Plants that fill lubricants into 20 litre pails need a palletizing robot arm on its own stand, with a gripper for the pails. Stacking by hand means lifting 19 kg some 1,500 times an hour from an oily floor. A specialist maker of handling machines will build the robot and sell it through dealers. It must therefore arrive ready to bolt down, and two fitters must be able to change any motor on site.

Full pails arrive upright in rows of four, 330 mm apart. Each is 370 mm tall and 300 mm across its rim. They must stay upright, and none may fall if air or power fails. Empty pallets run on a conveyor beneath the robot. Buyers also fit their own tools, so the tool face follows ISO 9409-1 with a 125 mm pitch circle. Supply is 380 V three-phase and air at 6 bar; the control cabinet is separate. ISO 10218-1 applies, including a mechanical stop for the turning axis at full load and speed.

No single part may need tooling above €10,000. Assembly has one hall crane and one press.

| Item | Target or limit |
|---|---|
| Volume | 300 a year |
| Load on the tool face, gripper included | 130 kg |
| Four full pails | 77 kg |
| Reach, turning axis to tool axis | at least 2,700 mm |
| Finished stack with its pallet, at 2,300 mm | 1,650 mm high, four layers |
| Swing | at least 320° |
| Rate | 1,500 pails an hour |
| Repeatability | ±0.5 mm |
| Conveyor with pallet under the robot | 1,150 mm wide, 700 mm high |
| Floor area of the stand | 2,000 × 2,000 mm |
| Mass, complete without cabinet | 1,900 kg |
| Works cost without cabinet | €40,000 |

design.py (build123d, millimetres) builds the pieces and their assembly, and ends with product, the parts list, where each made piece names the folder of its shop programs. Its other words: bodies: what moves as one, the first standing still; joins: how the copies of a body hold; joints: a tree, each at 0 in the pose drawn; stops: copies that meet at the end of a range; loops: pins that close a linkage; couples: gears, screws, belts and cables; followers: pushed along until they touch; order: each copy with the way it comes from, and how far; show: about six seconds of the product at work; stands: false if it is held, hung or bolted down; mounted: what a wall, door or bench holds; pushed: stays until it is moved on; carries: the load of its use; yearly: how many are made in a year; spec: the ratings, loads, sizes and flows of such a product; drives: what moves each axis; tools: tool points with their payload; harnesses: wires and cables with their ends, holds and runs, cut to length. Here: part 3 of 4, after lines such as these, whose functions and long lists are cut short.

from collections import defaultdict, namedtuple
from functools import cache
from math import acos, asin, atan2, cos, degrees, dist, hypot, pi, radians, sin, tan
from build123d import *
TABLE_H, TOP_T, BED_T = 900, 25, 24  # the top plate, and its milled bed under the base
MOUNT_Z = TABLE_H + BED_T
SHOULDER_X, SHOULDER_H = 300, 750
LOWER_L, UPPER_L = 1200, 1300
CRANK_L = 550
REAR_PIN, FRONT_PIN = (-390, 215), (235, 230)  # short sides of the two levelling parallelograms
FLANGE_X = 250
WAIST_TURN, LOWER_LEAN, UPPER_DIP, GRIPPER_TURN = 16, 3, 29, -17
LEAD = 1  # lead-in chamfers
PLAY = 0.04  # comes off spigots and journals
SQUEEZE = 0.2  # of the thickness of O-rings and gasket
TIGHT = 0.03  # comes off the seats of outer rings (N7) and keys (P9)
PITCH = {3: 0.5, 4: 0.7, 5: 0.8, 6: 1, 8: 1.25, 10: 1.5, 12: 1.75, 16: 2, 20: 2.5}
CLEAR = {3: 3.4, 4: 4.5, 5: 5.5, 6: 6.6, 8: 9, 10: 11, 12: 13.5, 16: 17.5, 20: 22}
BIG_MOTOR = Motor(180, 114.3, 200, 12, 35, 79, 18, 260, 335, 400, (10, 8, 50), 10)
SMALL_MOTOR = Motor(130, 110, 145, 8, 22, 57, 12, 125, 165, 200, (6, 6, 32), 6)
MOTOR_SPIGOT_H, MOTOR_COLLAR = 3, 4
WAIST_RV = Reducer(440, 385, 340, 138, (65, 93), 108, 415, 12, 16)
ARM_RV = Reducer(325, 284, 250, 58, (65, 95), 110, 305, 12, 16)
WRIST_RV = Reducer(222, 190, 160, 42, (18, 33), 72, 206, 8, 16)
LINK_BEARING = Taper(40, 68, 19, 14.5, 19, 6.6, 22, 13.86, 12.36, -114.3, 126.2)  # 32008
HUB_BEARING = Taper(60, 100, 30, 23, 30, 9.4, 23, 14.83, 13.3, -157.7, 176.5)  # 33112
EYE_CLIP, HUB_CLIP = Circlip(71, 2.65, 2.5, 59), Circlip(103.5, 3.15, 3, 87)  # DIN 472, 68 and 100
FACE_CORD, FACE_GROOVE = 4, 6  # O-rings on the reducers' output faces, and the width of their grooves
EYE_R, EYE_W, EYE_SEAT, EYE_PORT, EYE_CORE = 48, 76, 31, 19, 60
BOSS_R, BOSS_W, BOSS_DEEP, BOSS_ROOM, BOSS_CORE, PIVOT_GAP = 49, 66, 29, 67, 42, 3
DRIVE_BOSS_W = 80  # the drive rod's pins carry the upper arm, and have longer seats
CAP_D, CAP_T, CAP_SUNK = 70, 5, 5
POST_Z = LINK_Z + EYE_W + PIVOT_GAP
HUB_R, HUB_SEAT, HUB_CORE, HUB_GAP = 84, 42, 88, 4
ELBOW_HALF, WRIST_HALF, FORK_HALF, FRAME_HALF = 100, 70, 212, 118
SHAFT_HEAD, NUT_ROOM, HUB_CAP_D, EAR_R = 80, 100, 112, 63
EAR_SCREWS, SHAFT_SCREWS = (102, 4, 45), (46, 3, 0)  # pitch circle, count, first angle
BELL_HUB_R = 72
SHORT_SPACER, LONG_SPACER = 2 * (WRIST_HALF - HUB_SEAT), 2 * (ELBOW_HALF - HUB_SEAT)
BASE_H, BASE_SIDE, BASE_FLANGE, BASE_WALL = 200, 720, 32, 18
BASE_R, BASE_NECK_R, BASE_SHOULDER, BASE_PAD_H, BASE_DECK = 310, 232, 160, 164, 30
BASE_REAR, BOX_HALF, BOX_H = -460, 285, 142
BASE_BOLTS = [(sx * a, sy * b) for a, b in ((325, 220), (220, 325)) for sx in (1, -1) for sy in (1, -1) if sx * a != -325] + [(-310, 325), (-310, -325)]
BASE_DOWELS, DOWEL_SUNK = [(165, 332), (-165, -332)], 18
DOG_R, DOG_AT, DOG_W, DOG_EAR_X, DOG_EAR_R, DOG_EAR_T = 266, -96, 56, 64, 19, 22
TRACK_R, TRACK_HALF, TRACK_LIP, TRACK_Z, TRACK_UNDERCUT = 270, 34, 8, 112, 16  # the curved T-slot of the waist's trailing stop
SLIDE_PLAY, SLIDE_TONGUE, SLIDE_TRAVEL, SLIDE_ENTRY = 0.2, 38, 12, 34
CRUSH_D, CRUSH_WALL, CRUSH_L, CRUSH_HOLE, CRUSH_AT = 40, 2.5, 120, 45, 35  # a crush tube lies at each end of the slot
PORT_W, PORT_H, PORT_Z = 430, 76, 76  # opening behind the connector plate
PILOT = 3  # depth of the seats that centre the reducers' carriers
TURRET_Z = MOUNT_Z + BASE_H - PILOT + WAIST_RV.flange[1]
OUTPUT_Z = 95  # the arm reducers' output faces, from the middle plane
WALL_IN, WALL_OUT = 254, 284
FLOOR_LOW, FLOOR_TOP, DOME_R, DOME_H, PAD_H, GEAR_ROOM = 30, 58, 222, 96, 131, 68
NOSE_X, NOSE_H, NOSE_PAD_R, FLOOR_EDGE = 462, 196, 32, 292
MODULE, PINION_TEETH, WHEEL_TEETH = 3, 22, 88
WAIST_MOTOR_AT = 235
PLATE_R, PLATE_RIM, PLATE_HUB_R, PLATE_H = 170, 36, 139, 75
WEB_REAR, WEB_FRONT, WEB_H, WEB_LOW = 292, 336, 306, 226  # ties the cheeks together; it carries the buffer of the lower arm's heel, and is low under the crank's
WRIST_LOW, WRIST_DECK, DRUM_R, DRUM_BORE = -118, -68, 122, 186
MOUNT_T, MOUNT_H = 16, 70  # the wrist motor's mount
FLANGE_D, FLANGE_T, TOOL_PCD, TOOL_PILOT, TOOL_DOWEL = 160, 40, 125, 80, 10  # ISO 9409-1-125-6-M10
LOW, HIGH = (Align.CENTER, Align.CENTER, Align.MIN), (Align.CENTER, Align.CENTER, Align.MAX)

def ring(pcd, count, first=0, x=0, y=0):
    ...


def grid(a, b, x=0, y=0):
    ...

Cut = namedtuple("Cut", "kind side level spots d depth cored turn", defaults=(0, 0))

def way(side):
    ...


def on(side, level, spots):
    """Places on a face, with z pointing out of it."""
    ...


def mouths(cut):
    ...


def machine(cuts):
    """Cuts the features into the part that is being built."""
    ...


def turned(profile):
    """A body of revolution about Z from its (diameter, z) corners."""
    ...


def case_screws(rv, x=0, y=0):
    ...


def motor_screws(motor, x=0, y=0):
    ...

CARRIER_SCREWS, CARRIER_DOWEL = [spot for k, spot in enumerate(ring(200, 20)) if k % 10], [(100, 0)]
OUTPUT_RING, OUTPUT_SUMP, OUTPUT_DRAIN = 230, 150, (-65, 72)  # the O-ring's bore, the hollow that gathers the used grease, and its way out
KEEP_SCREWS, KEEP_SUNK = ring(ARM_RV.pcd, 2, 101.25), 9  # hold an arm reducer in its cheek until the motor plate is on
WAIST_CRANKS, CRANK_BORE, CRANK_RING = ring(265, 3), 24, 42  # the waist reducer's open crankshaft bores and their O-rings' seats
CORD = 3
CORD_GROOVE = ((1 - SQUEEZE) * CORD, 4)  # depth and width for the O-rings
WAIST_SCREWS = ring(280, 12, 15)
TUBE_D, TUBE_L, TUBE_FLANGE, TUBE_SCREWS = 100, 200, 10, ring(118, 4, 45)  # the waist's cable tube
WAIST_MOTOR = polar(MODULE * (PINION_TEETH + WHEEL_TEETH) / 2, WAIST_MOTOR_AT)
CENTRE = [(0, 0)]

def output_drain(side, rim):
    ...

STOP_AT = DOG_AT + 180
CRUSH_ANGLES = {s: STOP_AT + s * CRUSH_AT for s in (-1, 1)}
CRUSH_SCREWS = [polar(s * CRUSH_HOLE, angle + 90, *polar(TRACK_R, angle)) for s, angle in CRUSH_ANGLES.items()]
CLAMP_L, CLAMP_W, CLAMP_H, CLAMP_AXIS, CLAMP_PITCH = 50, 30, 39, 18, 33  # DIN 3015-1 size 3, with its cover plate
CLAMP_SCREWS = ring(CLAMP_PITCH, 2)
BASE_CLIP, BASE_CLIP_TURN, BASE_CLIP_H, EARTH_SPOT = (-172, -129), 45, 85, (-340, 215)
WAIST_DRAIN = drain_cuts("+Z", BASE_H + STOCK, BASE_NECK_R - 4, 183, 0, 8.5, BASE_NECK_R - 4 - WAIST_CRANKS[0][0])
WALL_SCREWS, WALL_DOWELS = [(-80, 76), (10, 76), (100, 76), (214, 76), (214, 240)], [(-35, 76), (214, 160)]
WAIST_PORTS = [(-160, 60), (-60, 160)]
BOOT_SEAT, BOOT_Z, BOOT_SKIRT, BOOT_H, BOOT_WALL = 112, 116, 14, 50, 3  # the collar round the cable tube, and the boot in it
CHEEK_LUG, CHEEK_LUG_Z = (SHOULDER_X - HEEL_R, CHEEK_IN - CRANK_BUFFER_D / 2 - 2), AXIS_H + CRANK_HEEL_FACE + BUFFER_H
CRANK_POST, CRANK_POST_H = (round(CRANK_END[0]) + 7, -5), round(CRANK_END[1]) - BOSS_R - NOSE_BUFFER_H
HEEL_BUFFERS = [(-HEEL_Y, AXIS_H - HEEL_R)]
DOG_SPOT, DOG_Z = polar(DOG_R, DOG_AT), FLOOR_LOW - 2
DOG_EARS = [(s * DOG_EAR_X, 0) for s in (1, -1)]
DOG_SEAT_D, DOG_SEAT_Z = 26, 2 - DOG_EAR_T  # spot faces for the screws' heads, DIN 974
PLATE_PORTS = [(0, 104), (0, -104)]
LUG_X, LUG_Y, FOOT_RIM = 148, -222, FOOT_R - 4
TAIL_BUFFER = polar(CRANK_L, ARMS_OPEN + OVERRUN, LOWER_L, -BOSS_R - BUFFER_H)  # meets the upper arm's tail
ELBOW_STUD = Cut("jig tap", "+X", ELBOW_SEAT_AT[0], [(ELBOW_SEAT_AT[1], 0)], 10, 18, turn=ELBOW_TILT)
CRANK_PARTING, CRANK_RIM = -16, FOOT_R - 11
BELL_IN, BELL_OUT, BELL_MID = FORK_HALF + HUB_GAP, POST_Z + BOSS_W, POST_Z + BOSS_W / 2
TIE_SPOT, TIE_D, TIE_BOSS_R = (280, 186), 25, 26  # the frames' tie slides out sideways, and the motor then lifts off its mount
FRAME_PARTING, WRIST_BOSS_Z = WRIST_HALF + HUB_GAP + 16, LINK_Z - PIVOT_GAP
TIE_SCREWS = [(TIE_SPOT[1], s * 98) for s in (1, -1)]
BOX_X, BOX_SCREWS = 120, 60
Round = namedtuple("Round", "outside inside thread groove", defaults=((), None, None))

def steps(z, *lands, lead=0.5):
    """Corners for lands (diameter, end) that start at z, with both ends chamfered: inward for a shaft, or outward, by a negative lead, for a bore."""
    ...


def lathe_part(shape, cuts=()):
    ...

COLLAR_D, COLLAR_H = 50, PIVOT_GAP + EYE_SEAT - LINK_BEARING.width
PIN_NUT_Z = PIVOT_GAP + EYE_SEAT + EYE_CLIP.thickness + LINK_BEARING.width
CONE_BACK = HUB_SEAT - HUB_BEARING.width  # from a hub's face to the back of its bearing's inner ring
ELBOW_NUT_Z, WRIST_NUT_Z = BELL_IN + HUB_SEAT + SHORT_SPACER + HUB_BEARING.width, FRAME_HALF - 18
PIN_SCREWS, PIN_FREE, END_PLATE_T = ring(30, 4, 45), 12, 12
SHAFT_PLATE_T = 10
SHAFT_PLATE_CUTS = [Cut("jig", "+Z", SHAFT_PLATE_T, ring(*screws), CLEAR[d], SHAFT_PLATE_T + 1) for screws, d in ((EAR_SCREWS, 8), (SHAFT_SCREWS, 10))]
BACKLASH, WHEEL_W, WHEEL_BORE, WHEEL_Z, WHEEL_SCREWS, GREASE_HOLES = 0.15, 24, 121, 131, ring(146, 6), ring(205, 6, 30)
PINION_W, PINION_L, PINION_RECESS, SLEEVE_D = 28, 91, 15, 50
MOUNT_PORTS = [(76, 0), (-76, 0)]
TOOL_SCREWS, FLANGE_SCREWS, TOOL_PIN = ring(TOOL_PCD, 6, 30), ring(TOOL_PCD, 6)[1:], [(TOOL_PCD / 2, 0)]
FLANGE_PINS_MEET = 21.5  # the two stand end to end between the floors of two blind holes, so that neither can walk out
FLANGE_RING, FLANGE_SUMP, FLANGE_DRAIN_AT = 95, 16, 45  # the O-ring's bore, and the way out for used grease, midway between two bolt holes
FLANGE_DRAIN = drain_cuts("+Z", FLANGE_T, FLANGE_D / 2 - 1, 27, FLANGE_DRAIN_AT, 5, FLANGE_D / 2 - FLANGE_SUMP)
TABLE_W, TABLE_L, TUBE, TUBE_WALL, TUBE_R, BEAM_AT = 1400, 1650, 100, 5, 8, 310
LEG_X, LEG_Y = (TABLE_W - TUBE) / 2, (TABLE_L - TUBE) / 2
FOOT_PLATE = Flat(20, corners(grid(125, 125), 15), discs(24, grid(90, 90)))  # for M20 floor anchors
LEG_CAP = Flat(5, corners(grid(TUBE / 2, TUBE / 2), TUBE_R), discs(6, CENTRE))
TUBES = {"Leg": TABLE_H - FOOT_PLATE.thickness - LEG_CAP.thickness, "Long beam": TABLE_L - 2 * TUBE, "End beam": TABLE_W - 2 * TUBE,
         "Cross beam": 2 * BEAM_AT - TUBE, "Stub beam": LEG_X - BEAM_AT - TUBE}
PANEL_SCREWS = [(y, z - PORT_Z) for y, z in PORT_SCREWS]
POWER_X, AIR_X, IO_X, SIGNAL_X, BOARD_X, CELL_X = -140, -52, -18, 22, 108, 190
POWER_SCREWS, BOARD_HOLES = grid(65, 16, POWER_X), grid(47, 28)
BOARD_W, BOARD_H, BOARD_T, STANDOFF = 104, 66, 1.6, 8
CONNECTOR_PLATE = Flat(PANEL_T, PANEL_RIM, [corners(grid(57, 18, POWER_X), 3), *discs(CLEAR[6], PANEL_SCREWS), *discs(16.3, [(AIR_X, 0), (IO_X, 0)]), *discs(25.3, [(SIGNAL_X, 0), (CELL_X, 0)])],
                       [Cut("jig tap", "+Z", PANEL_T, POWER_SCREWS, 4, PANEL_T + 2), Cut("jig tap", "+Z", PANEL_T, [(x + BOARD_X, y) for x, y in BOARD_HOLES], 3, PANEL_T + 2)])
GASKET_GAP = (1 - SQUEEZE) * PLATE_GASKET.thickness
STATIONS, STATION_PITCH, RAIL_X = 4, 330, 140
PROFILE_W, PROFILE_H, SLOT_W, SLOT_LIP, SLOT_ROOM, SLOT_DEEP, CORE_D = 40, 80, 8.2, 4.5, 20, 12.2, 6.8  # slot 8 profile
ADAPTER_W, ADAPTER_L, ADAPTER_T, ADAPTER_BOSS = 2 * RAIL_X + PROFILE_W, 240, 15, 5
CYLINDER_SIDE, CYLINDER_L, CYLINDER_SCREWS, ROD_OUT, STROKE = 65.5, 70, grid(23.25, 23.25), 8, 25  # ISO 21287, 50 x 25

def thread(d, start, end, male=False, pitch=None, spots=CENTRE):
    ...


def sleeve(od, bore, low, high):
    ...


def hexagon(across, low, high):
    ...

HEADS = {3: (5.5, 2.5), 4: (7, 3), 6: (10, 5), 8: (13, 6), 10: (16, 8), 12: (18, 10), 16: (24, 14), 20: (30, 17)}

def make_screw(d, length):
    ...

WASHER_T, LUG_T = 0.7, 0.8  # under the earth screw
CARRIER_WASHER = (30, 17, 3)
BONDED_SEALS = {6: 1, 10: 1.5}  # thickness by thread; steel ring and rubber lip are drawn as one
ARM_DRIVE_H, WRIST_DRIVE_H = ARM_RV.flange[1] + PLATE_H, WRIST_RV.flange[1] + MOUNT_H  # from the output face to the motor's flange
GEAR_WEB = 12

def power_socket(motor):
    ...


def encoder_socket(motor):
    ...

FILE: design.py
def make_motor_housing(motor):
    half = motor.side / 2
    with BuildPart() as housing:
        with BuildSketch():
            RectangleRounded(motor.side, motor.side, 0.1 * motor.side)
        extrude(amount=motor.stack)
        with BuildSketch(Plane.XY.offset(motor.flange)):  # flutes over the screws
            with Locations(*grid(half, half)):
                RectangleRounded(0.4 * motor.side, 0.4 * motor.side, motor.screw)
        extrude(amount=motor.stack, mode=Mode.SUBTRACT)
        with BuildSketch(Plane.XY.offset(motor.flange + 14)):  # waist between the end shields
            Rectangle(motor.side + 2, motor.side + 2)
            Rectangle(motor.side - 6, motor.side - 6, mode=Mode.SUBTRACT)
        extrude(amount=motor.stack - motor.flange - 66, mode=Mode.SUBTRACT)
        Cylinder((motor.spigot - PLAY) / 2, MOTOR_SPIGOT_H, align=HIGH)
        with Locations(*on("-Y", -half + 4, [power_socket(motor)[::2]])):
            Box(42, 42, 10, align=LOW)
            Cylinder(13, 18, align=LOW)
        add([sleeve(0.76 * motor.side, 0, motor.flange + 4, motor.stack - 10), sleeve(motor.shaft + 10.06, 0, -MOTOR_SPIGOT_H, motor.stack)], mode=Mode.SUBTRACT)
        with Locations(*motor_screws(motor)):
            Hole(CLEAR[motor.screw] / 2)
    return housing.part


def make_motor_stator(motor):
    low, high, od, bore = motor.flange + 6, motor.stack - 12, 0.76 * motor.side, 0.46 * motor.side
    return turned([(bore + 6, low), (od - 8, low), (od - 8, low + 14), (od, low + 14), (od, high - 14), (od - 8, high - 14), (od - 8, high), (bore + 6, high),
                   (bore + 6, high - 14), (bore, high - 14), (bore, low + 14), (bore + 6, low + 14)])


def key_seat(motor):
    _, height, length = motor.key
    return Plane((motor.shaft / 2 - 0.6 * height, 0, length / 2 + 5 - motor.shaft_l), x_dir=(0, 0, 1), z_dir=(1, 0, 0))


def make_key(motor):
    width, height, length = motor.key
    with BuildPart() as key:
        with BuildSketch():
            SlotOverall(length, width)
        extrude(amount=height)
        chamfer(key.edges().filter_by(Axis.Z, reverse=True), width / 20)
    return key.part


def make_motor_rotor(motor):
    journal = motor.shaft + 10
    with BuildPart() as rotor:
        add(lathe_part(Round(steps(-motor.shaft_l, (motor.shaft - 0.02, -MOTOR_COLLAR), (journal, motor.flange + 4.1), (journal + 8, motor.flange + 20), (0.46 * motor.side - 2, motor.stack - 26),
                                   (journal + 8, motor.stack - 10.1), (journal, motor.stack), (24, motor.stack + 10), (0.6 * motor.side, motor.stack + 16), (24, motor.brake - 2), (9, motor.brake + 16)))))
        with BuildSketch(key_seat(motor)):
            SlotOverall(motor.key[2], motor.key[0] - TIGHT)
        extrude(amount=motor.key[1], mode=Mode.SUBTRACT)
        machine([Cut("bore", "-Z", -motor.shaft_l, CENTRE, motor.tip, 28)])
    return rotor.part


def make_motor_brake(motor):
    """The brake's octagonal end shield, with the heads of its four screws."""
    with BuildPart() as brake:
        with BuildSketch(Plane.XY.offset(motor.stack)) as shield:
            Rectangle(motor.side - 6, motor.side - 6)
            chamfer(shield.vertices(), 0.28 * motor.side)
        extrude(amount=motor.brake - motor.stack)
        chamfer(brake.faces().sort_by(Axis.Z)[-1].edges(), 5)
        with Locations(*on("+Z", motor.brake, ring(0.8 * motor.side, 4, 45))):
            add(make_screw(motor.tip, 10))
        add([sleeve(0.6 * motor.side + 2, 0, motor.stack + 9.8, motor.stack + 16.2), sleeve(26, 0, motor.stack, motor.brake)], mode=Mode.SUBTRACT)
    return brake.part


def make_motor_encoder(motor):
    """The encoder's cap, with the seam and the four sunk screws of its lid."""
    lid_screws = ring(0.6 * motor.side - 24, 4, 45)
    with BuildPart() as encoder:
        add(sleeve(0.6 * motor.side, 0, motor.brake, motor.encoder))
        fillet(encoder.faces().sort_by(Axis.Z)[-1].edges(), 6)
        add(sleeve(motor.side, 0.6 * motor.side - 2, motor.encoder - 10, motor.encoder - 9), mode=Mode.SUBTRACT)
        machine([Cut("bore", "+Z", motor.encoder, lid_screws, 8, 4)])
        with Locations(*on("+Z", motor.encoder - 4, lid_screws)):
            add(make_screw(4, 10))
        with Locations(*on("-Y", encoder_socket(motor)[1], [encoder_socket(motor)[::2]])):
            Cylinder(8, 14, align=HIGH)
        add(sleeve(9.1, 0, motor.brake, motor.brake + 18), mode=Mode.SUBTRACT)
    return encoder.part


def make_buffer(d, height, stud, length):
    return turned([(0, -length), (stud, -length), (stud, 0), (d, 0), (d, 0.7 * height), (d - 0.6 * height, height), (0, height)])


def make_grease_nipple():
    with BuildPart() as nipple:
        add([turned([(0, -7), (10, -7), (10, 0), (5, 6), (4.5, 9), (6.5, 11), (4, 14), (0, 14)]), hexagon(12, 0, 5)])
    return nipple.part


def make_grease_plug():
    with BuildPart() as plug:
        add(turned([(0, -8), (10, -8), (10, 0), (14, 0), (14, 3), (0, 3)]))
        add(hexagon(5, -2, 3), mode=Mode.SUBTRACT)
    return plug.part


CLIP_T = 3


def clip_axis(d):
    """From a P-clip's screw to the bundle, which runs along Y."""
    return -d / 2 - 11, 0, d / 2 + CLIP_T


def make_clip(d, screw=6):
    with BuildPart() as clip:
        with Locations((8, 0, 0)):
            Box(8 - clip_axis(d)[0], 16, CLIP_T, align=(Align.MAX, Align.CENTER, Align.MIN))
        with Locations(Location(clip_axis(d), (90, 0, 0))):
            Cylinder(d / 2 + CLIP_T - 0.2, 17.4)
            Cylinder(d / 2, 17.4, mode=Mode.SUBTRACT)
        Hole(screw / 2 + 0.2)
    return clip.part


def make_loom_clamp():
    """Its two halves and its cover plate are drawn as one"""
    with BuildPart() as clamp:
        with BuildSketch():
            RectangleRounded(CLAMP_L, CLAMP_W, 5)
        extrude(amount=CLAMP_H)
        with Locations(Location((0, 0, CLAMP_AXIS), (90, 0, 0))):
            Cylinder(LOOM_D / 2, CLAMP_W, mode=Mode.SUBTRACT)
        with Locations(*CLAMP_SCREWS):
            Hole(CLEAR[6] / 2)
    return clamp.part


def make_loom_boot():
    """Roofs the cable tube. It turns with the turret and grips the loom, so that nothing slides in it"""
    rim, neck = BOOT_SEAT + 0.3, LOOM_D + 2 * BOOT_WALL
    outside = [(rim - 2 * LEAD, -BOOT_SKIRT), (rim, 3 - BOOT_SKIRT), (rim, 3), (neck, BOOT_H - 10), (neck, BOOT_H)]
    return turned([*outside, *[(d - 2 * BOOT_WALL, z - 2 * (0 < z < BOOT_H)) for d, z in outside[::-1]]])


def make_slot_nut():
    with BuildPart() as nut:
        with BuildSketch(Plane.XZ):
            half = [(4.4, -6.4), (6.75, -4), (6.75, 0), (3.9, 0), (3.9, 1.2)]
            Polygon(*half, *[(-x, z) for x, z in half[::-1]], align=None)
        extrude(amount=11, both=True)
        Hole(4)
    return nut.part


INSERT_DEEP, EARTH_BAR_Y = 18, 13


def make_power_socket():
    with BuildPart() as socket:
        Box(140, 43, 4, align=LOW)  # bulkhead housing of size 24 B
        Box(120, 43, 28, align=LOW)
        Box(111, 34, INSERT_DEEP, align=HIGH)
        with Locations((0, EARTH_BAR_Y, -INSERT_DEEP)):  # the frame's earth bar, with its screen clamps
            Box(104, 8, 6, align=HIGH)
        with Locations(*grid(65, 16)):
            Hole(CLEAR[4] / 2)
    return socket.part


CELL_D, CELL_L, CELL_TOP = 14.5, 50.5, -3  # size AA


def make_cell_holder():
    return turned([(0, -60), (20, -60), (20, -16), (25, -16), (25, 0), (32, 0), (32, 3), (18, 3), (18, CELL_TOP - 1), (CELL_D + 0.1, CELL_TOP - 1),
                   (CELL_D + 0.1, CELL_TOP - CELL_L), (0, CELL_TOP - CELL_L)])


def make_cell_cap():
    with BuildPart() as cap:
        add(turned([(0, CELL_TOP), (18, CELL_TOP), (18, 3), (28, 3), (28, 10), (26, 11), (0, 11)]))
        with Locations((0, 0, 11)):
            Box(28, 2, 2, align=HIGH, mode=Mode.SUBTRACT)
    return cap.part


def make_bulkhead(d):
    with BuildPart() as socket:
        add([sleeve(d, 0, -16, 18), hexagon(d + 4, 0, 5)])
    return socket.part


def make_panel_nut(d):
    with BuildPart() as nut:
        add(hexagon(d + 4, 0, 4))
        Hole(d / 2)
    return nut.part


BOX_SIZE = (60, 100, 46)
BOX_PORTS = {"io in": (-15, 12), "air in": (-15, 34), "io out": (15, 12), "air out": (15, 34)}


def make_junction_box():
    with BuildPart() as box:
        Box(*BOX_SIZE, align=LOW)
        fillet(box.edges().filter_by(Axis.Y).group_by(Axis.Z)[-1], 5)
        Box(24, 2 * BOX_SCREWS + 16, CLIP_T, align=LOW)
        with Locations((0, BOX_SCREWS), (0, -BOX_SCREWS)):
            Hole(CLEAR[6] / 2)
    return box.part


PORT_D, PORT_AT, PISTON_T = 9.73, (8.2, CYLINDER_L - 8.2), 15  # G1/8


def make_cylinder_body():
    """Stands on its front face, with the rod downward."""
    with BuildPart() as body:
        with BuildSketch():
            RectangleRounded(CYLINDER_SIDE, CYLINDER_SIDE, 6.5)
            with Locations((2.5 - CYLINDER_SIDE / 2, 0)):
                Rectangle(5, 5.2, mode=Mode.SUBTRACT)  # T-groove for the switch
                Rectangle(2.5, 6.4, align=(Align.MIN, Align.CENTER), mode=Mode.SUBTRACT)
        extrude(amount=CYLINDER_L)
        machine([Cut("bore", "-Z", 0, CYLINDER_SCREWS, 8, 16), Cut("bore", "-Z", 0, CENTRE, 16.1, 20), Cut("bore", "-Z", PISTON_T, CENTRE, 50, PISTON_T + STROKE),
                 Cut("bore", "+X", CYLINDER_SIDE / 2, [(0, z) for z in PORT_AT], PORT_D, 7.5)])
    return body.part


def make_cylinder_rod():
    return turned([(10, -ROD_OUT), (16, -ROD_OUT), (16, PISTON_T + STROKE), (49.9, PISTON_T + STROKE), (49.9, 2 * PISTON_T + STROKE), (0, 2 * PISTON_T + STROKE), (0, 10), (10, 10)])

SWITCH_SPOT, SWITCH_SCREW = (2.5 - CYLINDER_SIDE / 2, 0, CYLINDER_L - 8), (0, -22)


def make_cylinder_switch():
    """Slides down the T-groove; its set screw bears on the floor and jacks its ribs against the lips."""
    half = [(2.3, 3.15), (0, 3.15), (0, 2.55), (-2.5, 2.55)]
    with BuildPart() as switch:
        with BuildSketch():
            Polygon(*half, *[(x, -y) for x, y in half[::-1]], align=None)
        extrude(amount=26, dir=(0, 0, -1))
        machine([Cut("bore", "-X", -2.5, [SWITCH_SCREW], 3, 5)])
    return switch.part


ELBOW_MOUTH = (0, 20, 14)


def make_air_elbow():
    with BuildPart() as elbow:
        add([sleeve(PORT_D, 0, -6, 0), hexagon(13, 0, 5), sleeve(11.5, 0, 5, 21)])
        with Locations(*on("+Y", ELBOW_MOUTH[1], [ELBOW_MOUTH[::2]])):
            Cylinder(5.5, ELBOW_MOUTH[1], align=HIGH)
    return elbow.part


VALVE_Y, VALVE_DEEP, VALVE_SCREWS = 330, 52, (-100, 100)
VALVE_SLICES = [-54, -18, 18, 54]


def make_valve_terminal():
    """Screwed by its back, which lies on z = 0"""
    with BuildPart() as terminal:
        with Locations((-10, 0)):
            Box(56, 224, 15, align=LOW)
            Box(56, 172, 30, align=LOW)
            with Locations(*[(0, y) for y in VALVE_SLICES]):
                Box(56, 32, VALVE_DEEP, align=LOW)
        with Locations(*[(0, y) for y in VALVE_SCREWS]):
            Hole(CLEAR[8] / 2)
    return terminal.part


def make_standoff():
    with BuildPart() as standoff:
        add([hexagon(5.5, 0, STANDOFF), sleeve(3, 0, -6, 0)])
        add(sleeve(3, 0, 2, STANDOFF), mode=Mode.SUBTRACT)
    return standoff.part



def swung(frame, angle=0):
    """A frame in the arm's plane at the origin of another, with X at that angle above level."""
    return Plane(frame.position, x_dir=(cos(radians(angle)), 0, sin(radians(angle))), z_dir=(0, -1, 0)).location


def point(frame, *local):
    return [round(c, 3) + 0.0 for c in (frame * Pos(*local or (0, 0, 0))).position]


def toward(frame, *local):
    return [round(c, 6) + 0.0 for c in (frame * Pos(*local or (0, 0, 1))).position - frame.position]


def lift(frame, z):
    return frame * Pos(0, 0, z)


def spread(frame, side, level, spots):
    return [frame * place for place in on(side, level, spots)]


FLIP = Rot(0, 180, 0)
TABLE = Rot(0, 0, -WAIST_TURN)
BASE = lift(TABLE, MOUNT_Z)
PANEL = BASE * Plane((BASE_REAR - GASKET_GAP, 0, PORT_Z), x_dir=(0, -1, 0), z_dir=(-1, 0, 0)).location
WAIST = Pos(0, 0, MOUNT_Z + BASE_H - PILOT)
TURRET = Pos(0, 0, TURRET_Z)
DOG = TURRET * Pos(*DOG_SPOT, DOG_Z) * Rot(0, 0, DOG_AT + 90)
WAIST_DRIVE = TURRET * Pos(*WAIST_MOTOR, PAD_H) * Rot(0, 0, 90)
SHOULDER = swung(Pos(SHOULDER_X, 0, MOUNT_Z + SHOULDER_H))
LOWER = swung(SHOULDER, 90 - LOWER_LEAN)
CRANK = swung(SHOULDER, 180 - UPPER_DIP)
BELL = swung(LOWER * Pos(LOWER_L, 0))
UPPER = swung(BELL, -UPPER_DIP)
WRIST = swung(UPPER * Pos(UPPER_L, 0))
NEAR_OUTPUT, FAR_OUTPUT = lift(SHOULDER, OUTPUT_Z), lift(SHOULDER * FLIP, OUTPUT_Z)
WRIST_OUTPUT = Pos(point(WRIST, FLANGE_X, WRIST_LOW - MOUNT_T - WRIST_RV.flange[1]))
WRIST_DRIVE = lift(WRIST_OUTPUT, WRIST_DRIVE_H) * Rot(0, 0, 90)
TOOL = lift(WRIST_OUTPUT, -FLANGE_T) * Rot(0, 0, GRIPPER_TURN)
GRIPPER = lift(TOOL, -ADAPTER_T)
STATION_FRAMES = [GRIPPER * Pos(0, STATION_PITCH * (k - (STATIONS - 1) / 2)) for k in range(STATIONS)]
VALVES = GRIPPER * Plane((PROFILE_W / 2 - RAIL_X, VALVE_Y, -PROFILE_H / 4), x_dir=(0, 0, 1), z_dir=(1, 0, 0)).location
UP, DOWN, NEAR, FAR = [0, 0, 1], [0, 0, -1], [0, -1, 0], [0, 1, 0]

# ======== Pieces

WHITE, STEEL, DARK, LIGHT = "#dcdedd paint", "ground steel", "blackened steel", "anodised aluminium"
S235, C45, ALLOY, AL = "mild steel S235", "steel C45", "alloy steel 42CrMo4", "aluminium 6061-T6"
MADE = [("cast iron", WHITE, ["Motor plate"]), ("ductile iron", WHITE, ["Base", "Turret", "Side wall", "Lower arm", "Crank", "Drive rod"]), ("cast steel", WHITE, ["Stop dog"]),
        ("aluminium A356", WHITE, ["Upper arm", "Wrist housing", "Bell crank", "Levelling rod", "Upper link"]),
        (S235, WHITE, [*TUBES, "Foot plate", "Leg cap", "Top plate", "Connector plate", "Shaft plate", "Floor cover"]), (S235, "zinc steel", ["Crush tube"]),
        (AL, WHITE, ["Pivot cap", "Hub cap", "Wrist motor mount"]),
        (ALLOY, DARK, ["Link pin", "Drive pin", "Pin end plate", "Elbow shaft", "Wrist shaft", "Elbow sleeve", "Wrist sleeve"]),
        (C45, DARK, ["Pin spacer", "Elbow spacer", "Hub spacer", "Cable tube", "Pinion washer"]),
        (C45, "zinc steel", ["Tool flange", "Stop slide", "Wrist tie"]),
        ("case-hardening steel 16MnCr5", STEEL, ["Waist wheel", "Waist pinion"]),
        ("aluminium 6063-T6", LIGHT, ["Gripper rail", "Cross member"]),
        (AL, LIGHT, ["Adapter plate", "Gripper post", "Rod spacer", "Station plate", "Lid disc", "Spider", "Finger bracket"]),
        ("stainless steel 304", "stainless steel", ["Finger", "Finger link"]),
        ("acetal (POM)", "white plastic", ["Tube liner"]), ("rubber NBR", "black rubber", ["Plate gasket", "Floor gasket"]), ("FR4", "green", ["Encoder board"])]
pieces = {name: {"folder": name.lower().replace(" ", "_"), "material": material, "finish": finish} for material, finish, names in MADE for name in names}


def buy(name, sold_as, material=None, finish=None, grams=None, threads=None):
    entry = {"bought": sold_as, "material": material, "finish": finish, "grams": grams, "threads": threads}
    pieces[name] = {key: value for key, value in entry.items() if value}


for size, motor, sold_as, masses in (("Main", BIG_MOTOR, "AC servo motor, 180 frame, 7.5 kW, 380 V, 18 A, 48 N m at 1500 rpm (peak 119), up to 3000 rpm, 24 V brake of 72 N m, shaft seal, absolute encoder", (8200, 17000, 11300, 5000, 500)),
                                     ("Wrist", SMALL_MOTOR, "AC servo motor, 130 frame, 2 kW, 380 V, 5 A, 7.7 N m (peak 22), up to 3000 rpm, 24 V brake, absolute encoder", (2000, 3600, 2500, 1600, 300))):
    for part, material, finish, grams in zip(("housing", "stator", "rotor", "brake", "encoder"), ("aluminium", "copper", "steel", "steel", "aluminium"),
                                             ("black paint", "copper", STEEL, "black paint", "black paint"), masses):
        buy(f"{size} motor {part}", sold_as, material, finish, grams, part == "rotor" and thread(motor.tip, -motor.shaft_l, 28 - motor.shaft_l))
WAIST_RATIO, ARM_RATIO, WRIST_RATIO = 35.61, 176.5, 81  # the arm reducers are ordered with a special spur stage
for size, sold_as, gear, masses, carrier_threads, gear_threads in (
        ("Waist", f"hollow cycloidal reducer RV-320C, ratio {WAIST_RATIO}, 3136 N m", "centre gear", (27000, 52000, 3200), thread(16, 0, 32, spots=WAIST_SCREWS), thread(8, WHEEL_Z, WHEEL_Z - 18, spots=WHEEL_SCREWS)),
        ("Arm", f"cycloidal reducer RV-500, through-bolted, ratio {ARM_RATIO}, 4900 N m", "input gear", (17000, 40000, 1400), None, None),
        ("Wrist", f"cycloidal reducer RV-80E, ratio {WRIST_RATIO}, 784 N m", "input gear", (3900, 9200, 400), thread(12, 0, 24, spots=FLANGE_SCREWS), None)):
    for part, finish, grams, threads in zip(("case", "carrier", gear), ("#b9bcbd paint", "steel", STEEL), masses, (None, carrier_threads, gear_threads)):
        buy(f"{size} reducer {part}", sold_as, "hardened steel", finish, grams, threads)
O_RINGS = {**{f"{size} O-ring": (d - 2 * CORD_GROOVE[0], CORD) for size, d in (("Waist", WAIST_RV.spigot), ("Arm", ARM_RV.spigot), ("Wrist", WRIST_RV.spigot), ("Tube", WAIST_RV.bore))},
           "Motor O-ring": (109, 2.5), "Output O-ring": (OUTPUT_RING, FACE_CORD), "Flange O-ring": (FLANGE_RING, FACE_CORD), "Crank O-ring": (CRANK_RING - 2 * CORD, CORD)}
for name, (bore, cord) in O_RINGS.items():
    buy(name, f"O-ring {bore:.0f} x {cord}, NBR", "rubber NBR", "black rubber")
for d, thickness in BONDED_SEALS.items():
    buy(f"Bonded seal M{d}", f"bonded seal M{d}, {d + 0.7} x {HEADS[d][0]} x {thickness}", "steel", "zinc steel")
for size, sold_as, masses in (("Link", "taper roller bearing 32008, 40 x 68 x 19", (89, 181)), ("Hub", "taper roller bearing 33112, 60 x 100 x 30", (300, 610))):
    for part, grams in zip(("cup", "cone"), masses):
        buy(f"{size} bearing {part}", sold_as, "bearing steel 100Cr6", STEEL, grams)
for part, grams in (("outer ring", 250), ("inner ring", 320)):
    buy(f"Gear bearing {part}", "ball bearing 6824 C3, 120 x 150 x 16", "bearing steel 100Cr6", STEEL, grams)
SEALS = {"Pin seal": (COLLAR_D, LINK_BEARING.od, 8), "Hub seal": (SHAFT_HEAD, HUB_BEARING.od, 10), "Tube seal": (TUBE_D, 120, 12), "Wrist input seal": (35, 52, 7)}
for name, sizes in SEALS.items():
    buy(name, "rotary shaft seal {} x {} x {}, type A, nbr".format(*sizes), "rubber NBR", "black rubber")
buy("Eye circlip", "circlip for bores 68 x 2.5, DIN 472", "spring steel", DARK)
buy("Hub circlip", "circlip for bores 100 x 3, DIN 472", "spring steel", DARK)
buy("Pin screw", "ISO4017 M10x40, class 10.9", finish=DARK)
buy("Vent plug", "ISO4026 M6x5, self-locking with a nylon patch", finish="zinc steel")
buy("Carrier washer", "hardened washer 17 x 30 x 3, 45 HRC, for screws of class 12.9", "hardened steel", DARK)
buy("Bracket dowel", "ISO2338 4x12")
buy("Bracket diamond pin", "diamond locating pin, shank 4 m6, head 3.96 x 6, 12 long", "hardened steel", STEEL)
buy("Finger bush", "plain bearing bush 8 x 10 x 8, PTFE-lined, ISO 3547", "bronze", "bronze")
buy("Pin lock nut", "self-locking bearing nut M40 x 1.5", "steel", DARK, 85, thread(40, 0, 9, pitch=1.5))
buy("Shaft lock nut", "self-locking bearing nut M60 x 2", "steel", DARK, 160, thread(60, 0, 11, pitch=2))
buy("Main key", "parallel key DIN6885 A 10 x 8 x 50, steel C45", C45, "steel")
buy("Wrist key", "parallel key DIN6885 A 6 x 6 x 32, steel C45", C45, "steel")
buy("Dowel", "hardened dowel pin 16 m6 x 40, steel, ISO 8734", "hardened steel", STEEL)
buy("Diamond pin", "diamond locating pin, shank 16 m6, head 15.96 x 22, 40 long", "hardened steel", STEEL)
buy("Flange dowel", "diamond locating pin, shank 10 m6, head 9.96 x 12, 30 long", "hardened steel", STEEL)
buy("Buffer", "polyurethane stop buffer 80 x 22, stud M10", "TPU", "#c9cf5a plastic", 150, thread(10, 0, -15, True))
buy("Crank buffer", "polyurethane stop buffer 70 x 22, stud M10", "TPU", "#c9cf5a plastic", 120, thread(10, 0, -15, True))
buy("Nose buffer", "polyurethane stop buffer 80 x 50, stud M10", "TPU", "#c9cf5a plastic", 320, thread(10, 0, -15, True))
buy("Rail bumper", "rubber bumper 24 x 8, stud M8", "rubber", "black rubber", 10, thread(8, 0, -8, True))
buy("Grease nipple", "grease nipple M10, DIN 71412 A, straight", "steel", "zinc steel", 9, thread(10, 0, -7, True))
buy("Grease plug", "screw plug M10 with collar, hexagon socket 5", "steel", "zinc steel", 8, thread(10, 0, -8, True))
buy("Finger screw", "shoulder screw 8 x 10, M6, ISO 7379, 12.9", "alloy steel 12.9", DARK, 11, thread(6, 0, -11, True))
buy("Tube screw", f"shoulder screw 8 x {CRUSH_D}, M6, ISO 7379, 12.9", "alloy steel 12.9", DARK, 23, thread(6, 0, -11, True))
buy("Disc screw", "ISO10642 M6x20")
buy("Slot nut", "T-slot nut for profile, slot 8, M8, steel", "mild steel", "zinc steel", 12.6, thread(8, 1.2, -6.4))
buy("Board standoff", "hexagon standoff M3 x 8, male and female, brass", "brass", "brass", 2, thread(3, 0, -6, True) + thread(3, STANDOFF, 2))
LOOM_D, BUNDLE_D, FEED_D = 21.3, 19, 15
HOSE_CLIPS = {1: ("Small hose clip", 12, 6), 2: ("Large hose clip", 15, 6)}  # by station
for name, d, size in (*HOSE_CLIPS.values(), ("Arm clip", BUNDLE_D, 6), ("Feed clip", FEED_D, 6), ("Rail clip", FEED_D, 8)):
    buy(name, f"cushioned cable clip {d} mm, M{size}", "steel", "zinc steel", 16)
buy("Loom clamp", f"two-screw block clamp DIN 3015-1, size 3, {LOOM_D} mm, with cover plate", "PP", "black plastic", 55)
buy("Loom boot", f"conical cable boot with a steel-cored rim, for a {BOOT_SEAT} mm bore, cut to a {LOOM_D} mm cable, NBR", "rubber NBR", "black rubber")
buy("Power socket", "heavy-duty modular panel socket, size 24 B, 690 V: 12 contacts of 40 A, 8 of 10 A, leading earth contact with earth bar and screen clamps", "aluminium", "grey paint", 340)
CELL_HOLDER = "sealed panel-mount holder for one AA cell, with screw cap"
buy("Cell holder", CELL_HOLDER, "PA6", "black plastic", threads=thread(25, 0, -16, True, 1.5) + thread(18, 3, CELL_TOP - 1, pitch=1))
buy("Cell cap", CELL_HOLDER, "PA6", "black plastic", threads=thread(18, 3, CELL_TOP, True, 1))
buy("Backup cell", "lithium cell ER14505, 3.6 V, 2.4 Ah, size AA", "steel", "blue plastic", 18)
for name, sold_as, d in (("Signal socket", "M23 panel socket, 12 pins", 25), ("Gripper socket", "M12 bulkhead coupler, 5 pins", 16), ("Air inlet", "push-in bulkhead union for 8 mm hose", 16)):
    buy(name, sold_as, "brass", "nickel", threads=thread(d, 0, -16, True, 1.5))
for name, d in (("Socket nut", 25), ("Bulkhead nut", 16)):
    buy(name, f"lock nut M{d} x 1.5, brass", "brass", "nickel", threads=thread(d, 0, 4, pitch=1.5))
buy("Junction box", "user connection box with two M12 sockets and two 8 mm air unions", "aluminium", "black paint", 420)
CYLINDER = "ISO 21287 pneumatic cylinder with magnetic piston, bore 50, stroke 25"
buy("Cylinder body", CYLINDER, "aluminium", "#2a2c2e paint", 560, thread(8, 0, 16, spots=CYLINDER_SCREWS) + [
    {"male": False, "d": PORT_D, "pitch": 0.907, "from": [CYLINDER_SIDE / 2, 0, z], "to": [CYLINDER_SIDE / 2 - 7.5, 0, z]} for z in PORT_AT])
buy("Cylinder rod", CYLINDER, "stainless steel", "stainless steel", 130, thread(10, -ROD_OUT, 10))
buy("Cylinder switch", "magnetic cylinder switch 24 V for a T-groove, with lead and M8 plug", "PA6", "black plastic",
    threads=[{"male": False, "d": 3, "pitch": PITCH[3], "from": [-2.5, *SWITCH_SCREW], "to": [2.3, *SWITCH_SCREW]}])
buy("Tie screw", "ISO4026 M8x12, self-locking with a nylon patch", finish="zinc steel")
buy("Switch screw", "ISO4026 M3x4")
buy("Earth washer", "toothed lock washer DIN 6797 A 6.4", "spring steel", "zinc steel")
buy("Air elbow", "push-in elbow G1/8 for 6 mm hose", "brass", "nickel", 14, thread(PORT_D, 0, -6, True, 0.907))
buy("Valve terminal", "valve terminal 24 V 6 W, four bistable 5/2 valves with check valves, pressure switch, four inputs, fieldbus", "aluminium", "grey paint", 1100)

# ======== Copies: where each goes, on which body, and at which step

places, bodies, joins = defaultdict(list), defaultdict(list, {"ground": []}), []


def copies(name, body, spots):
    names = [f"{name}-{len(places[name]) + k + 1}" for k in range(len(spots))]
    places[name] += spots
    bodies[body] += names
    return names


def last(name):
    return f"{name}-{len(places[name])}"


def step(names, source=None, travel=0):
    return {"put": names, **({"from": source, "travel": travel} if source else {})}


def put(name, body, spots, source=None, travel=0, join=None):
    """A step for new copies; with a travel but no source, they come along their own z."""
    spots = spots if isinstance(spots, list) else [spots]
    names = copies(name, body, spots)
    if join:
        joins.extend([copy, *join] for copy in names)
    return step(names, source or (travel and toward(spots[0])), travel)


def screws(d, length, body, spots, finish=DARK):
    """Torqued, and set with medium thread locker, as are the shoulder screws; only the earth screw goes in dry."""
    name = f"Screw M{d}x{length}"
    buy(name, f"ISO4762 M{d}x{length}", finish=finish)
    return put(name, body, spots, travel=length + 2)


def sealed_screws(d, length, body, spots):
    """Screws whose holes lead out of a grease room."""
    return [put(f"Bonded seal M{d}", body, spots, travel=length + 2), screws(d, length, body, [lift(spot, BONDED_SEALS[d]) for spot in spots])]


def dowel_pair(names, body, spots, source, travel, host):
    """A round dowel and a diamond pin, whose lands lie across the line between the two; both are pressed into the host."""
    first, second = spots
    across = Plane(second.position, x_dir=first.position - second.position, z_dir=toward(second)).location
    return [put(name, body, spot, source, travel, (host, "press")) for name, spot in zip(names, (first, across))]


def group(name, *group_steps):
    return {"group": name, "steps": list(group_steps)}


def clips(name, body, spots):
    return [s for spot in spots for s in (put(name, body, spot, travel=20), screws(6, 12, body, [lift(spot, CLIP_T)], "zinc steel"))]


def sealed_plug(body, seat):
    return [put("Bonded seal M10", body, seat, travel=10), put("Grease plug", body, lift(seat, BONDED_SEALS[10]), travel=10)]


def drain_plug(body, frame, drain):
    return sealed_plug(body, frame * mouths(drain[-1])[0])


def grease_ports(body, spots):
    return [put("Grease nipple", body, spots[0], travel=10), *sealed_plug(body, spots[1])]


def loom_clamp(body, frame):
    return [put("Loom clamp", body, frame, travel=20), screws(6, 50, body, spread(frame, "+Z", CLAMP_H, CLAMP_SCREWS))]


def pedestal():
    """MAG-welded, from the middle outward."""
    top, done = TABLE_H - TUBE / 2, []

    def weld(name, x, y, z, source, *onto, turn=Rot(0, 0, 0)):
        done.append(put(name, "ground", TABLE * Pos(x, y, z) * turn, source and toward(TABLE, *source), 120))
        joins.extend([last(name), copy, "weld"] for copy in onto)
        return last(name)

    along_x, along_y = Rot(0, 90, 0), Rot(90, 0, 0)
    inner = [weld("Long beam", -BEAM_AT, 0, top, None, turn=along_y)]
    cross = [weld("Cross beam", 0, s * BEAM_AT, top, (1, 0, 0), inner[0], turn=along_x) for s in (1, -1)]
    inner.append(weld("Long beam", BEAM_AT, 0, top, (1, 0, 0), *cross, turn=along_y))
    ends = {t: weld("End beam", 0, t * LEG_Y, top, (0, t, 0), *inner, turn=along_x) for t in (1, -1)}
    for s, beam in zip((-1, 1), inner):
        stubs = [weld("Stub beam", s * (LEG_X + BEAM_AT) / 2, t * BEAM_AT, top, (s, 0, 0), beam, turn=along_x) for t in (1, -1)]
        rail = weld("Long beam", s * LEG_X, 0, top, (s, 0, 0), *stubs, turn=along_y)
        for t in (1, -1):
            leg = weld("Leg", s * LEG_X, t * LEG_Y, FOOT_PLATE.thickness + TUBES["Leg"] / 2, (s, 0, 0), rail, ends[t])
            weld("Leg cap", s * LEG_X, t * LEG_Y, TABLE_H - LEG_CAP.thickness, UP, leg)
            weld("Foot plate", s * LEG_X, t * LEG_Y, 0, DOWN, leg)
    weld("Top plate", 0, 0, TABLE_H, UP, *inner, *cross)
    return [*done, *dowel_pair(("Dowel", "Diamond pin"), "ground", spread(BASE, "+Z", -DOWEL_SUNK, BASE_DOWELS), UP, 30, "Top plate-1")]


def servo(size, motor, frame, body, rotor_body, phase=0):
    """A motor with the key in its shaft."""
    shaft = frame * Rot(0, 0, phase)
    parts = [name for part in ("housing", "stator", "brake", "encoder") for name in copies(f"{size} motor {part}", body, [frame])]
    return [step(parts + copies(f"{size} motor rotor", rotor_body, [shaft])),
            put(f"{size} key", rotor_body, shaft * key_seat(motor).location, None, 10, (last(f"{size} motor rotor"), "press"))]


def gear_bearing(z, body, source):
    """Pressed on by its inner ring; the outer one slides into its seat later."""
    rings = copies("Gear bearing outer ring", body, [lift(WAIST, z)]) + copies("Gear bearing inner ring", "waist gear", [lift(WAIST, z)])
    joins.append([rings[1], "Waist reducer centre gear-1", "press"])
    return step(rings, source, 20)


def face_ring(name, body, faces):
    """An O-ring in its groove, which a flat face squeezes."""
    return put(name, body, [lift(face, -(1 - SQUEEZE) * O_RINGS[name][1] / 2) for face in faces], travel=10)


def waist_stop():
    """The greased slide is dropped into a pocket and run under the slot's lips; the tubes then shut it in."""
    floor = lift(BASE, TRACK_Z)
    tubes = [floor * Rot(0, 0, angle) * Plane((TRACK_R, 0, CRUSH_D / 2), x_dir=UP, z_dir=FAR).location for angle in CRUSH_ANGLES.values()]
    return [{**put("Stop slide", "stop slide", floor * Rot(0, 0, STOP_AT) * Pos(TRACK_R, 0), UP, 100), "turn": {"at": point(floor), "axis": UP, "angle": SLIDE_ENTRY}},
            put("Crush tube", "ground", tubes, UP, 60), put("Tube screw", "ground", spread(floor, "+Z", 0, CRUSH_SCREWS), travel=CRUSH_D + 15)]


def waist():
    """Built with the turret upside down, then set on the pedestal."""
    wheel, pinion_phase = WAIST * Rot(0, 0, WAIST_MOTOR_AT), WAIST_MOTOR_AT + 90 + 180 / PINION_TEETH
    pinion = lift(WAIST_DRIVE, -MOTOR_COLLAR - PINION_L) * Rot(0, 0, pinion_phase)
    foot, earth = lift(BASE, BASE_H - PILOT), spread(BASE, "-Z", BASE_CLIP_H, [EARTH_SPOT])[0]
    return [
        group("centre gear", put("Waist reducer centre gear", "waist gear", wheel), put("Waist wheel", "waist gear", lift(wheel, WHEEL_Z), UP, 50),
              screws(8, 30, "waist gear", spread(wheel, "+Z", WHEEL_Z + WHEEL_W - 9, WHEEL_SCREWS)),
              gear_bearing(WAIST_RV.top - 16, "ground", DOWN), gear_bearing(WHEEL_Z + WHEEL_W + 6, "turret", UP)),
        group("waist reducer", step(copies("Waist reducer case", "turret", [WAIST]) + copies("Waist reducer carrier", "ground", [foot])),
              put("Waist O-ring", "turret", lift(WAIST, WAIST_RV.flange[1] + 4), UP, 15), step(["@centre gear"], UP, 40)),
        group("base", put("Base", "ground", BASE), put("Cable tube", "ground", foot, UP, 10), put("Tube O-ring", "ground", lift(foot, TUBE_FLANGE / 2), UP, TUBE_L),
              *sealed_screws(6, 20, "ground", spread(foot, "+Z", TUBE_FLANGE, TUBE_SCREWS)),
              put("Tube liner", "ground", foot, UP, TUBE_L + 50, ("Cable tube-1", "press")), face_ring("Crank O-ring", "ground", spread(foot, "+Z", 0, WAIST_CRANKS)),
              *drain_plug("ground", BASE, WAIST_DRAIN), *waist_stop(),
              *loom_clamp("ground", LOOM_CLAMPS["base"]), put("Earth washer", "ground", earth, travel=5),
              screws(6, 12, "ground", [lift(earth, WASHER_T + LUG_T)], "zinc steel")),
        group("waist", put("Turret", "turret", TURRET), put("Tube seal", "turret", lift(TURRET, GEAR_ROOM + 30) * FLIP, DOWN, 35, ("Turret-1", "press")),
              step(["@waist reducer"], DOWN, 90),
              screws(12, 50, "turret", spread(WAIST, "-Z", WAIST_RV.flange[0], case_screws(WAIST_RV))),
              put("Dowel", "turret", lift(DOG, -22), DOWN, 25, ("Turret-1", "press")),
              put("Stop dog", "turret", DOG, DOWN, 25), screws(16, 45, "turret", spread(DOG, "-Z", DOG_SEAT_Z, DOG_EARS), "zinc steel"), step(["@base"], DOWN, 210),
              screws(16, 55, "ground", spread(BASE, "-Z", BASE_H - BASE_DECK, WAIST_SCREWS))),
        step(["@waist"], UP, 40),
        *[{**screws(20, 50, "ground", spread(BASE, "+Z", BASE_FLANGE - 2, [(x, y)])), "path": [[0, 0, 60], point(TABLE, x, y)]} for x, y in BASE_BOLTS],
        *grease_ports("turret", spread(TURRET, "+Z", DOME_H - 8, WAIST_PORTS)), put("Loom boot", "turret", lift(TURRET, BOOT_Z), UP, 35, ("Turret-1", "press")),
        group("waist motor", *servo("Main", BIG_MOTOR, WAIST_DRIVE, "turret", "waist rotor", pinion_phase), put("Waist pinion", "waist rotor", pinion, DOWN, 80),
              put("Pinion washer", "waist rotor", lift(pinion, PINION_RECESS - 4), DOWN, 20), screws(10, 25, "waist rotor", [lift(pinion, PINION_RECESS - 4) * FLIP])),
        put("Motor O-ring", "turret", lift(WAIST_DRIVE, -MOTOR_SPIGOT_H - 1), UP, 10), step(["@waist motor"], UP, 100), screws(12, 35, "turret", spread(WAIST_DRIVE, "+Z", BIG_MOTOR.flange, motor_screws(BIG_MOTOR))),
        put("Nose buffer", "turret", [TURRET * Pos(NOSE_X, 0, NOSE_H), TURRET * Pos(*CRANK_POST, CRANK_POST_H)], UP, 20),
        put("Buffer", "turret", spread(TURRET, "-X", WEB_REAR, HEEL_BUFFERS), travel=20), put("Crank buffer", "turret", spread(TURRET, "-Z", CHEEK_LUG_Z, [CHEEK_LUG]), travel=20),
        *loom_clamp("turret", LOOM_CLAMPS["turret"])]


def arm_reducer(frame, output, body):
    """An arm reducer in its cheek; output is the driven link's frame at the reducer's face."""
    return [step(copies("Arm reducer case", "turret", [frame]) + copies("Arm reducer carrier", body, [output]), toward(frame), 70),
            screws(8, 35, "turret", spread(frame, "+Z", ARM_RV.flange[1] - KEEP_SUNK, KEEP_SCREWS)), put("Arm O-ring", "turret", lift(frame, ARM_RV.flange[1] + 4), travel=15)]


def driven_link(name, frame, side, rim, path):
    """Gets its O-ring and drain plug, and hangs in the crane until its motor's brake holds it."""
    body, s = name.lower(), sum(way(side))
    return [group(body, put(name, body, frame), face_ring("Output O-ring", body, spread(frame, side, s * OUTPUT_Z, CENTRE)),
                  *drain_plug(body, frame, output_drain(side, rim))), {**step([f"@{body}"]), "path": path}]


def arm_drive(name, frame, output, body):
    """Bolts the link to the carrier, where its pilot centres it and a diamond pin clocks it, and closes the reducer with its plate and motor.
    18 screws of class 12.9 at 100 kN pass 27 kN m; the pin is set with retaining compound, so that it can't wander into the gears."""
    plate, motor, out, rotor = lift(frame, ARM_RV.flange[1]), lift(frame, ARM_DRIVE_H), toward(frame), f"{name} rotor"
    return [put("Diamond pin", body, spread(output, "+Z", -20, CARRIER_DOWEL), out, ARM_RV.top + 25, (f"{body.capitalize()}-1", "press")),
            put("Carrier washer", body, spread(output, "+Z", ARM_RV.top, CARRIER_SCREWS), travel=10),
            screws(16, 140, body, spread(output, "+Z", ARM_RV.top + CARRIER_WASHER[2], CARRIER_SCREWS)), put("Motor plate", "turret", plate, out, 40),
            screws(12, 80, "turret", spread(plate, "+Z", PLATE_RIM - 13, case_screws(ARM_RV)), "zinc steel"),
            put("Pin seal", "turret", lift(plate, PLATE_H - 6) * FLIP, out, 20, (last("Motor plate"), "press")),
            *grease_ports("turret", spread(plate, "+Z", PLATE_H, PLATE_PORTS)),
            group(f"{name} motor", *servo("Main", BIG_MOTOR, motor, "turret", rotor), put("Arm reducer input gear", rotor, frame, toward(frame, *DOWN), 80),
                  *sealed_screws(10, 35, rotor, [lift(motor, -BIG_MOTOR.shaft_l - GEAR_WEB) * FLIP])),
            step([f"@{name} motor"], out, 170), screws(12, 35, "turret", spread(motor, "+Z", BIG_MOTOR.flange, motor_screws(BIG_MOTOR)))]


def shoulder():
    foot, hub, wall = lift(LOWER, OUTPUT_Z), lift(CRANK * Rot(180, 0, 0), OUTPUT_Z), swung(TURRET)
    return [*arm_reducer(FAR_OUTPUT, hub, "crank"), *driven_link("Crank", CRANK, "-Z", CRANK_RIM, [[0, -6, 0], [0, 0, 420]]),
            *arm_drive("elbow", FAR_OUTPUT, hub, "crank"),
            *arm_reducer(NEAR_OUTPUT, foot, "lower arm"), *driven_link("Lower arm", LOWER, "+Z", FOOT_RIM, [[0, 6, 0], [0, 0, 380]]),
            *arm_drive("shoulder", NEAR_OUTPUT, foot, "lower arm"),
            *dowel_pair(("Dowel", "Diamond pin"), "turret", spread(wall, "+Z", WALL_IN - 20, WALL_DOWELS), NEAR, 25, "Turret-1"), put("Side wall", "turret", wall, NEAR, 25),
            screws(16, 35, "turret", spread(wall, "+Z", WALL_OUT - 16, WALL_SCREWS), WHITE)]


def bearing(size, frame, housing_body, shaft_body, housing):
    """A taper roller bearing, pressed in against its cup's back."""
    rings = copies(f"{size} bearing cup", housing_body, [frame]) + copies(f"{size} bearing cone", shaft_body, [frame])
    joins.append([rings[0], housing, "press"])
    return step(rings, toward(frame), 50)


def cap(name, body, frame, housing):
    return [put(name, body, frame, None, 12, (housing, "press")), put("Vent plug", body, lift(frame, CAP_T), travel=20)]


def eye(frame, pin, link, body, host):
    """Bearings, seal and pin in a link's eye; the frame lies on the face of the boss that will take the pin.
    The pivots' seals have their lips outward, so that fresh grease drives the old out."""
    seat, back = lift(frame, PIVOT_GAP + EYE_SEAT), toward(frame, *DOWN)
    return [put("Eye circlip", body, seat, back, 40, (link, "snap")), bearing("Link", seat * FLIP, body, host, link),
            put("Pin seal", body, lift(frame, PIVOT_GAP + SEALS["Pin seal"][2]) * FLIP, back, 10, (link, "press")), put(pin, host, frame, back, 70),
            put("Pin spacer", host, seat, travel=50), bearing("Link", lift(seat, EYE_CLIP.thickness), body, host, link), put("Pin lock nut", host, lift(frame, PIN_NUT_Z), travel=25)]


def eye_caps(link, *pins):
    """An eye stays open until its pin is home: the press bears on the pin's end, so that its force passes neither rollers nor circlip.
    Only the levelling rod's upper eye, which faces the upper arm's tail, is capped on the bench; its pin is drawn in from behind, on four long studs."""
    return [s for pin in pins for s in cap("Pivot cap", link.lower(), lift(PINS[pin], PIVOT_GAP + EYE_W - CAP_T - CAP_SUNK), f"{link}-1")]


def pin_kind(pin):
    """The piece at this pivot, and the width of its boss."""
    return ("Drive pin", DRIVE_BOSS_W) if pin in ("crank", "tail") else ("Link pin", BOSS_W)


def pin_end(pin, host, boss, sunk=0):
    """Presses a pin into its boss and clamps its flange there; all bosses but the wrist's are then capped."""
    name, width = pin_kind(pin)
    floor = lift(PINS[pin], BOSS_DEEP - width) * FLIP
    joins.append([f"{name}-{places[name].index(PINS[pin]) + 1}", boss, "press"])
    clamp = [put("Pin end plate", host, floor, travel=30), put("Pin screw", host, spread(floor, "+Z", END_PLATE_T, PIN_SCREWS), travel=42)]
    return clamp if pin == "wrist" else clamp + cap("Pivot cap", host, lift(floor, BOSS_DEEP - CAP_T - sunk), boss)


def hub(frame, length, spacer, housing, radius, shaft_body, seals):
    """Two bearings back to back; the frame lies midway between them."""
    body, sides = housing[:-2].lower(), [lift(side, length / 2) for side in (frame * FLIP, frame)]
    circlips = [put("Hub circlip", body, lift(side, -HUB_CLIP.thickness), None, 50, (housing, "snap")) for side in sides]
    return [circlips[0], bearing("Hub", sides[0], body, shaft_body, housing), put(spacer, shaft_body, lift(frame, -length / 2), travel=length + 50),
            circlips[1], bearing("Hub", sides[1], body, shaft_body, housing),
            *[put("Hub seal", body, lift(side, HUB_SEAT - SEALS["Hub seal"][2]), None, 12, (housing, "press")) for side in sides[:seals]],
            put("Grease nipple", body, spread(frame, "-Y", -radius, CENTRE), travel=10)]


def shaft(name, frame, body, half, outer):
    """Pushed through fork and hub from the far side, where its plate holds it."""
    return [group(f"{name.lower()} shaft", put(f"{name} shaft", body, frame), put("Shaft plate", body, lift(frame, -outer - SHAFT_PLATE_T), FAR, 10),
                  screws(10, 30, body, spread(frame, "-Z", -outer - SHAFT_PLATE_T, ring(*SHAFT_SCREWS)))),
            step([f"@{name.lower()} shaft"], FAR, 3 * outer), screws(8, 25, body, spread(frame, "-Z", -outer - SHAFT_PLATE_T, ring(*EAR_SCREWS))),
            put(f"{name} sleeve", body, lift(frame, half - CONE_BACK), NEAR, 280)]


PINS = {"post": SHOULDER * Pos(*REAR_PIN, POST_Z) * FLIP, "bell rear": BELL * Pos(*REAR_PIN, POST_Z) * FLIP,
        "bell front": BELL * Pos(*FRONT_PIN, POST_Z) * FLIP, "wrist": WRIST * Pos(*FRONT_PIN, WRIST_BOSS_Z),
        "crank": CRANK * Pos(CRANK_L, 0, -BOSS_W / 2) * FLIP, "tail": UPPER * Pos(-CRANK_L, 0, -BOSS_W / 2) * FLIP}
JUNCTION = WRIST * Plane((BOX_X, WRIST_DECK, 0), x_dir=(1, 0, 0), z_dir=(0, 1, 0)).location

def wrist():
    """The drive is built on its mount, and goes into the housing from below."""
    mount, output = lift(WRIST_OUTPUT, WRIST_RV.flange[1]), lift(TOOL, FLANGE_T)
    return [
        group("wrist motor", *servo("Wrist", SMALL_MOTOR, WRIST_DRIVE, "wrist", "flange rotor", -90), put("Wrist reducer input gear", "flange rotor", WRIST_OUTPUT, DOWN, 60),
              *sealed_screws(6, 30, "flange rotor", [lift(WRIST_DRIVE, -SMALL_MOTOR.shaft_l - GEAR_WEB) * FLIP])),
        group("wrist drive", put("Wrist motor mount", "wrist", mount), put("Wrist input seal", "wrist", lift(mount, MOUNT_H - 6) * FLIP, UP, 15, ("Wrist motor mount-1", "press")),
              *grease_ports("wrist", spread(mount, "+Z", MOUNT_H, MOUNT_PORTS)),
              step(["@wrist motor"], UP, 100), screws(8, 25, "wrist", spread(WRIST_DRIVE, "+Z", SMALL_MOTOR.flange, motor_screws(SMALL_MOTOR)))),
        group("tool flange", put("Tool flange", "gripper", TOOL), face_ring("Flange O-ring", "gripper", [output]),
              *[put("Flange dowel", "gripper", spread(TOOL, side, FLANGE_PINS_MEET, TOOL_PIN)[0], None, 25, ("Tool flange-1", "press")) for side in ("+Z", "-Z")],
              *drain_plug("gripper", TOOL, FLANGE_DRAIN)),
        group("wrist reducer", step(copies("Wrist reducer case", "wrist", [WRIST_OUTPUT]) + copies("Wrist reducer carrier", "gripper", [output])),
              put("Wrist O-ring", "wrist", lift(mount, 4), UP, 40), step(["@tool flange"], DOWN, 10),
              screws(12, 45, "gripper", spread(TOOL, "-Z", 15, FLANGE_SCREWS))),
        group("wrist", put("Wrist housing", "wrist", WRIST), put("Junction box", "wrist", JUNCTION, UP, 10),
              screws(6, 12, "wrist", spread(JUNCTION, "+Z", CLIP_T, [(0, BOX_SCREWS), (0, -BOX_SCREWS)]), "zinc steel"),
              step(["@wrist drive"], DOWN, 260), step(["@wrist reducer"], DOWN, 45), screws(8, 50, "wrist", spread(WRIST_OUTPUT, "-Z", WRIST_RV.flange[0], case_screws(WRIST_RV))),
              put("Wrist tie", "wrist", WRIST * Pos(TIE_SPOT), FAR, 2 * FRAME_HALF), put("Tie screw", "wrist", spread(WRIST, "+X", TIE_SPOT[0] + (TIE_D - PLAY) / 2 + 12, TIE_SCREWS), travel=16))]


def arms():
    def link(name, angle, *ends, capped=()):
        body, frame = name.lower(), swung(lift(PINS[ends[0][0]], PIVOT_GAP + EYE_W / 2), angle)
        ports = [swung(lift(PINS[pin], PIVOT_GAP + EYE_W / 2 + EYE_PORT), angle + turn) for (pin, _), turn in zip(ends, (180, 0))]
        return group(body, put(name, body, frame), *[s for pin, host in ends for s in eye(PINS[pin], pin_kind(pin)[0], f"{name}-1", body, host)], *eye_caps(name, *capped),
                     *[put("Grease nipple", body, spread(port, "+X", EYE_R, CENTRE), travel=10) for port in ports])

    return [
        group("upper arm", put("Upper arm", "upper arm", UPPER), *hub(UPPER, LONG_SPACER, "Elbow spacer", "Upper arm-1", HUB_R, "lower arm", 2),
              *hub(UPPER * Pos(UPPER_L, 0), SHORT_SPACER, "Hub spacer", "Upper arm-1", HUB_R, "wrist", 2)),
        put("Nose buffer", "lower arm", LOWER * mouths(ELBOW_STUD)[0], travel=20),
        put("Buffer", "lower arm", spread(LOWER, "+Y", TAIL_BUFFER[1], [(TAIL_BUFFER[0], 0)]), travel=20),
        step(["@upper arm"], UP, 200), *shaft("Elbow", LOWER * Pos(LOWER_L, 0), "lower arm", ELBOW_HALF, FORK_HALF),
        *wrist(), step(["@wrist"], [1, 0, 0], 170), *shaft("Wrist", WRIST, "wrist", WRIST_HALF, FRAME_HALF),
        put("Shaft lock nut", "wrist", lift(WRIST, WRIST_NUT_Z), NEAR, 20), *cap("Hub cap", "wrist", lift(WRIST, FRAME_HALF - CAP_T), "Wrist housing-1"),
        link("Upper link", -UPPER_DIP, ("bell front", "bell crank"), ("wrist", "wrist")), step(["@upper link"], NEAR, 40),
        *eye_caps("Upper link", "wrist"), *pin_end("wrist", "wrist", "Wrist housing-1"),
        group("bell crank", put("Bell crank", "bell crank", BELL),
              *hub(lift(BELL, BELL_IN + HUB_SEAT + SHORT_SPACER / 2), SHORT_SPACER, "Hub spacer", "Bell crank-1", BELL_HUB_R - 1, "lower arm", 1)),
        step(["@bell crank"], NEAR, 150), *eye_caps("Upper link", "bell front"),
        put("Shaft lock nut", "lower arm", lift(BELL, ELBOW_NUT_Z), NEAR, 25),
        *cap("Hub cap", "bell crank", lift(BELL, BELL_OUT - CAP_T), "Bell crank-1"), *pin_end("bell front", "bell crank", "Bell crank-1", CAP_SUNK),
        link("Levelling rod", 90 - LOWER_LEAN, ("post", "turret"), ("bell rear", "bell crank"), capped=["bell rear"]), step(["@levelling rod"], FAR, 40),
        *eye_caps("Levelling rod", "post"), *pin_end("post", "turret", "Side wall-1"), *pin_end("bell rear", "bell crank", "Bell crank-1"),
        link("Drive rod", 90 - LOWER_LEAN, ("crank", "crank"), ("tail", "upper arm")), step(["@drive rod"], FAR, 40),
        *eye_caps("Drive rod", "crank", "tail"), *pin_end("crank", "crank", "Crank-1"), *pin_end("tail", "upper arm", "Upper arm-1")]


BOARD = PANEL * Pos(BOARD_X, 0, -STANDOFF) * FLIP


def connector_panel():
    """Wired in front of its opening, on the loom's long tails, and shut last. The backup cell is changed from outside, with the control supply on."""
    face, inward = lift(PANEL, CONNECTOR_PLATE.thickness), toward(BOARD)
    bulkheads = (("Signal socket", "Socket nut", SIGNAL_X), ("Cell holder", "Socket nut", CELL_X), ("Gripper socket", "Bulkhead nut", IO_X), ("Air inlet", "Bulkhead nut", AIR_X))
    return [group("connector panel", put("Connector plate", "ground", PANEL), put("Power socket", "ground", face * Pos(POWER_X, 0), travel=26),
                  screws(4, 10, "ground", spread(face, "+Z", 4, POWER_SCREWS)),
                  *[s for name, nut, x in bulkheads for s in (put(name, "ground", face * Pos(x, 0), travel=62), put(nut, "ground", PANEL * Pos(x, 0) * FLIP, inward, 60))],
                  put("Board standoff", "ground", spread(BOARD, "+Z", -STANDOFF, BOARD_HOLES), inward, 6), put("Encoder board", "ground", BOARD, inward, 10),
                  screws(3, 6, "ground", spread(BOARD, "+Z", BOARD_T, BOARD_HOLES))),
            put("Plate gasket", "ground", lift(PANEL, -GASKET_GAP), travel=10), step(["@connector panel"], toward(PANEL), 60),
            screws(6, 16, "ground", spread(face, "+Z", 0, PANEL_SCREWS)),
            put("Backup cell", "ground", face * Pos(CELL_X, 0), travel=60), put("Cell cap", "ground", face * Pos(CELL_X, 0), travel=10)]
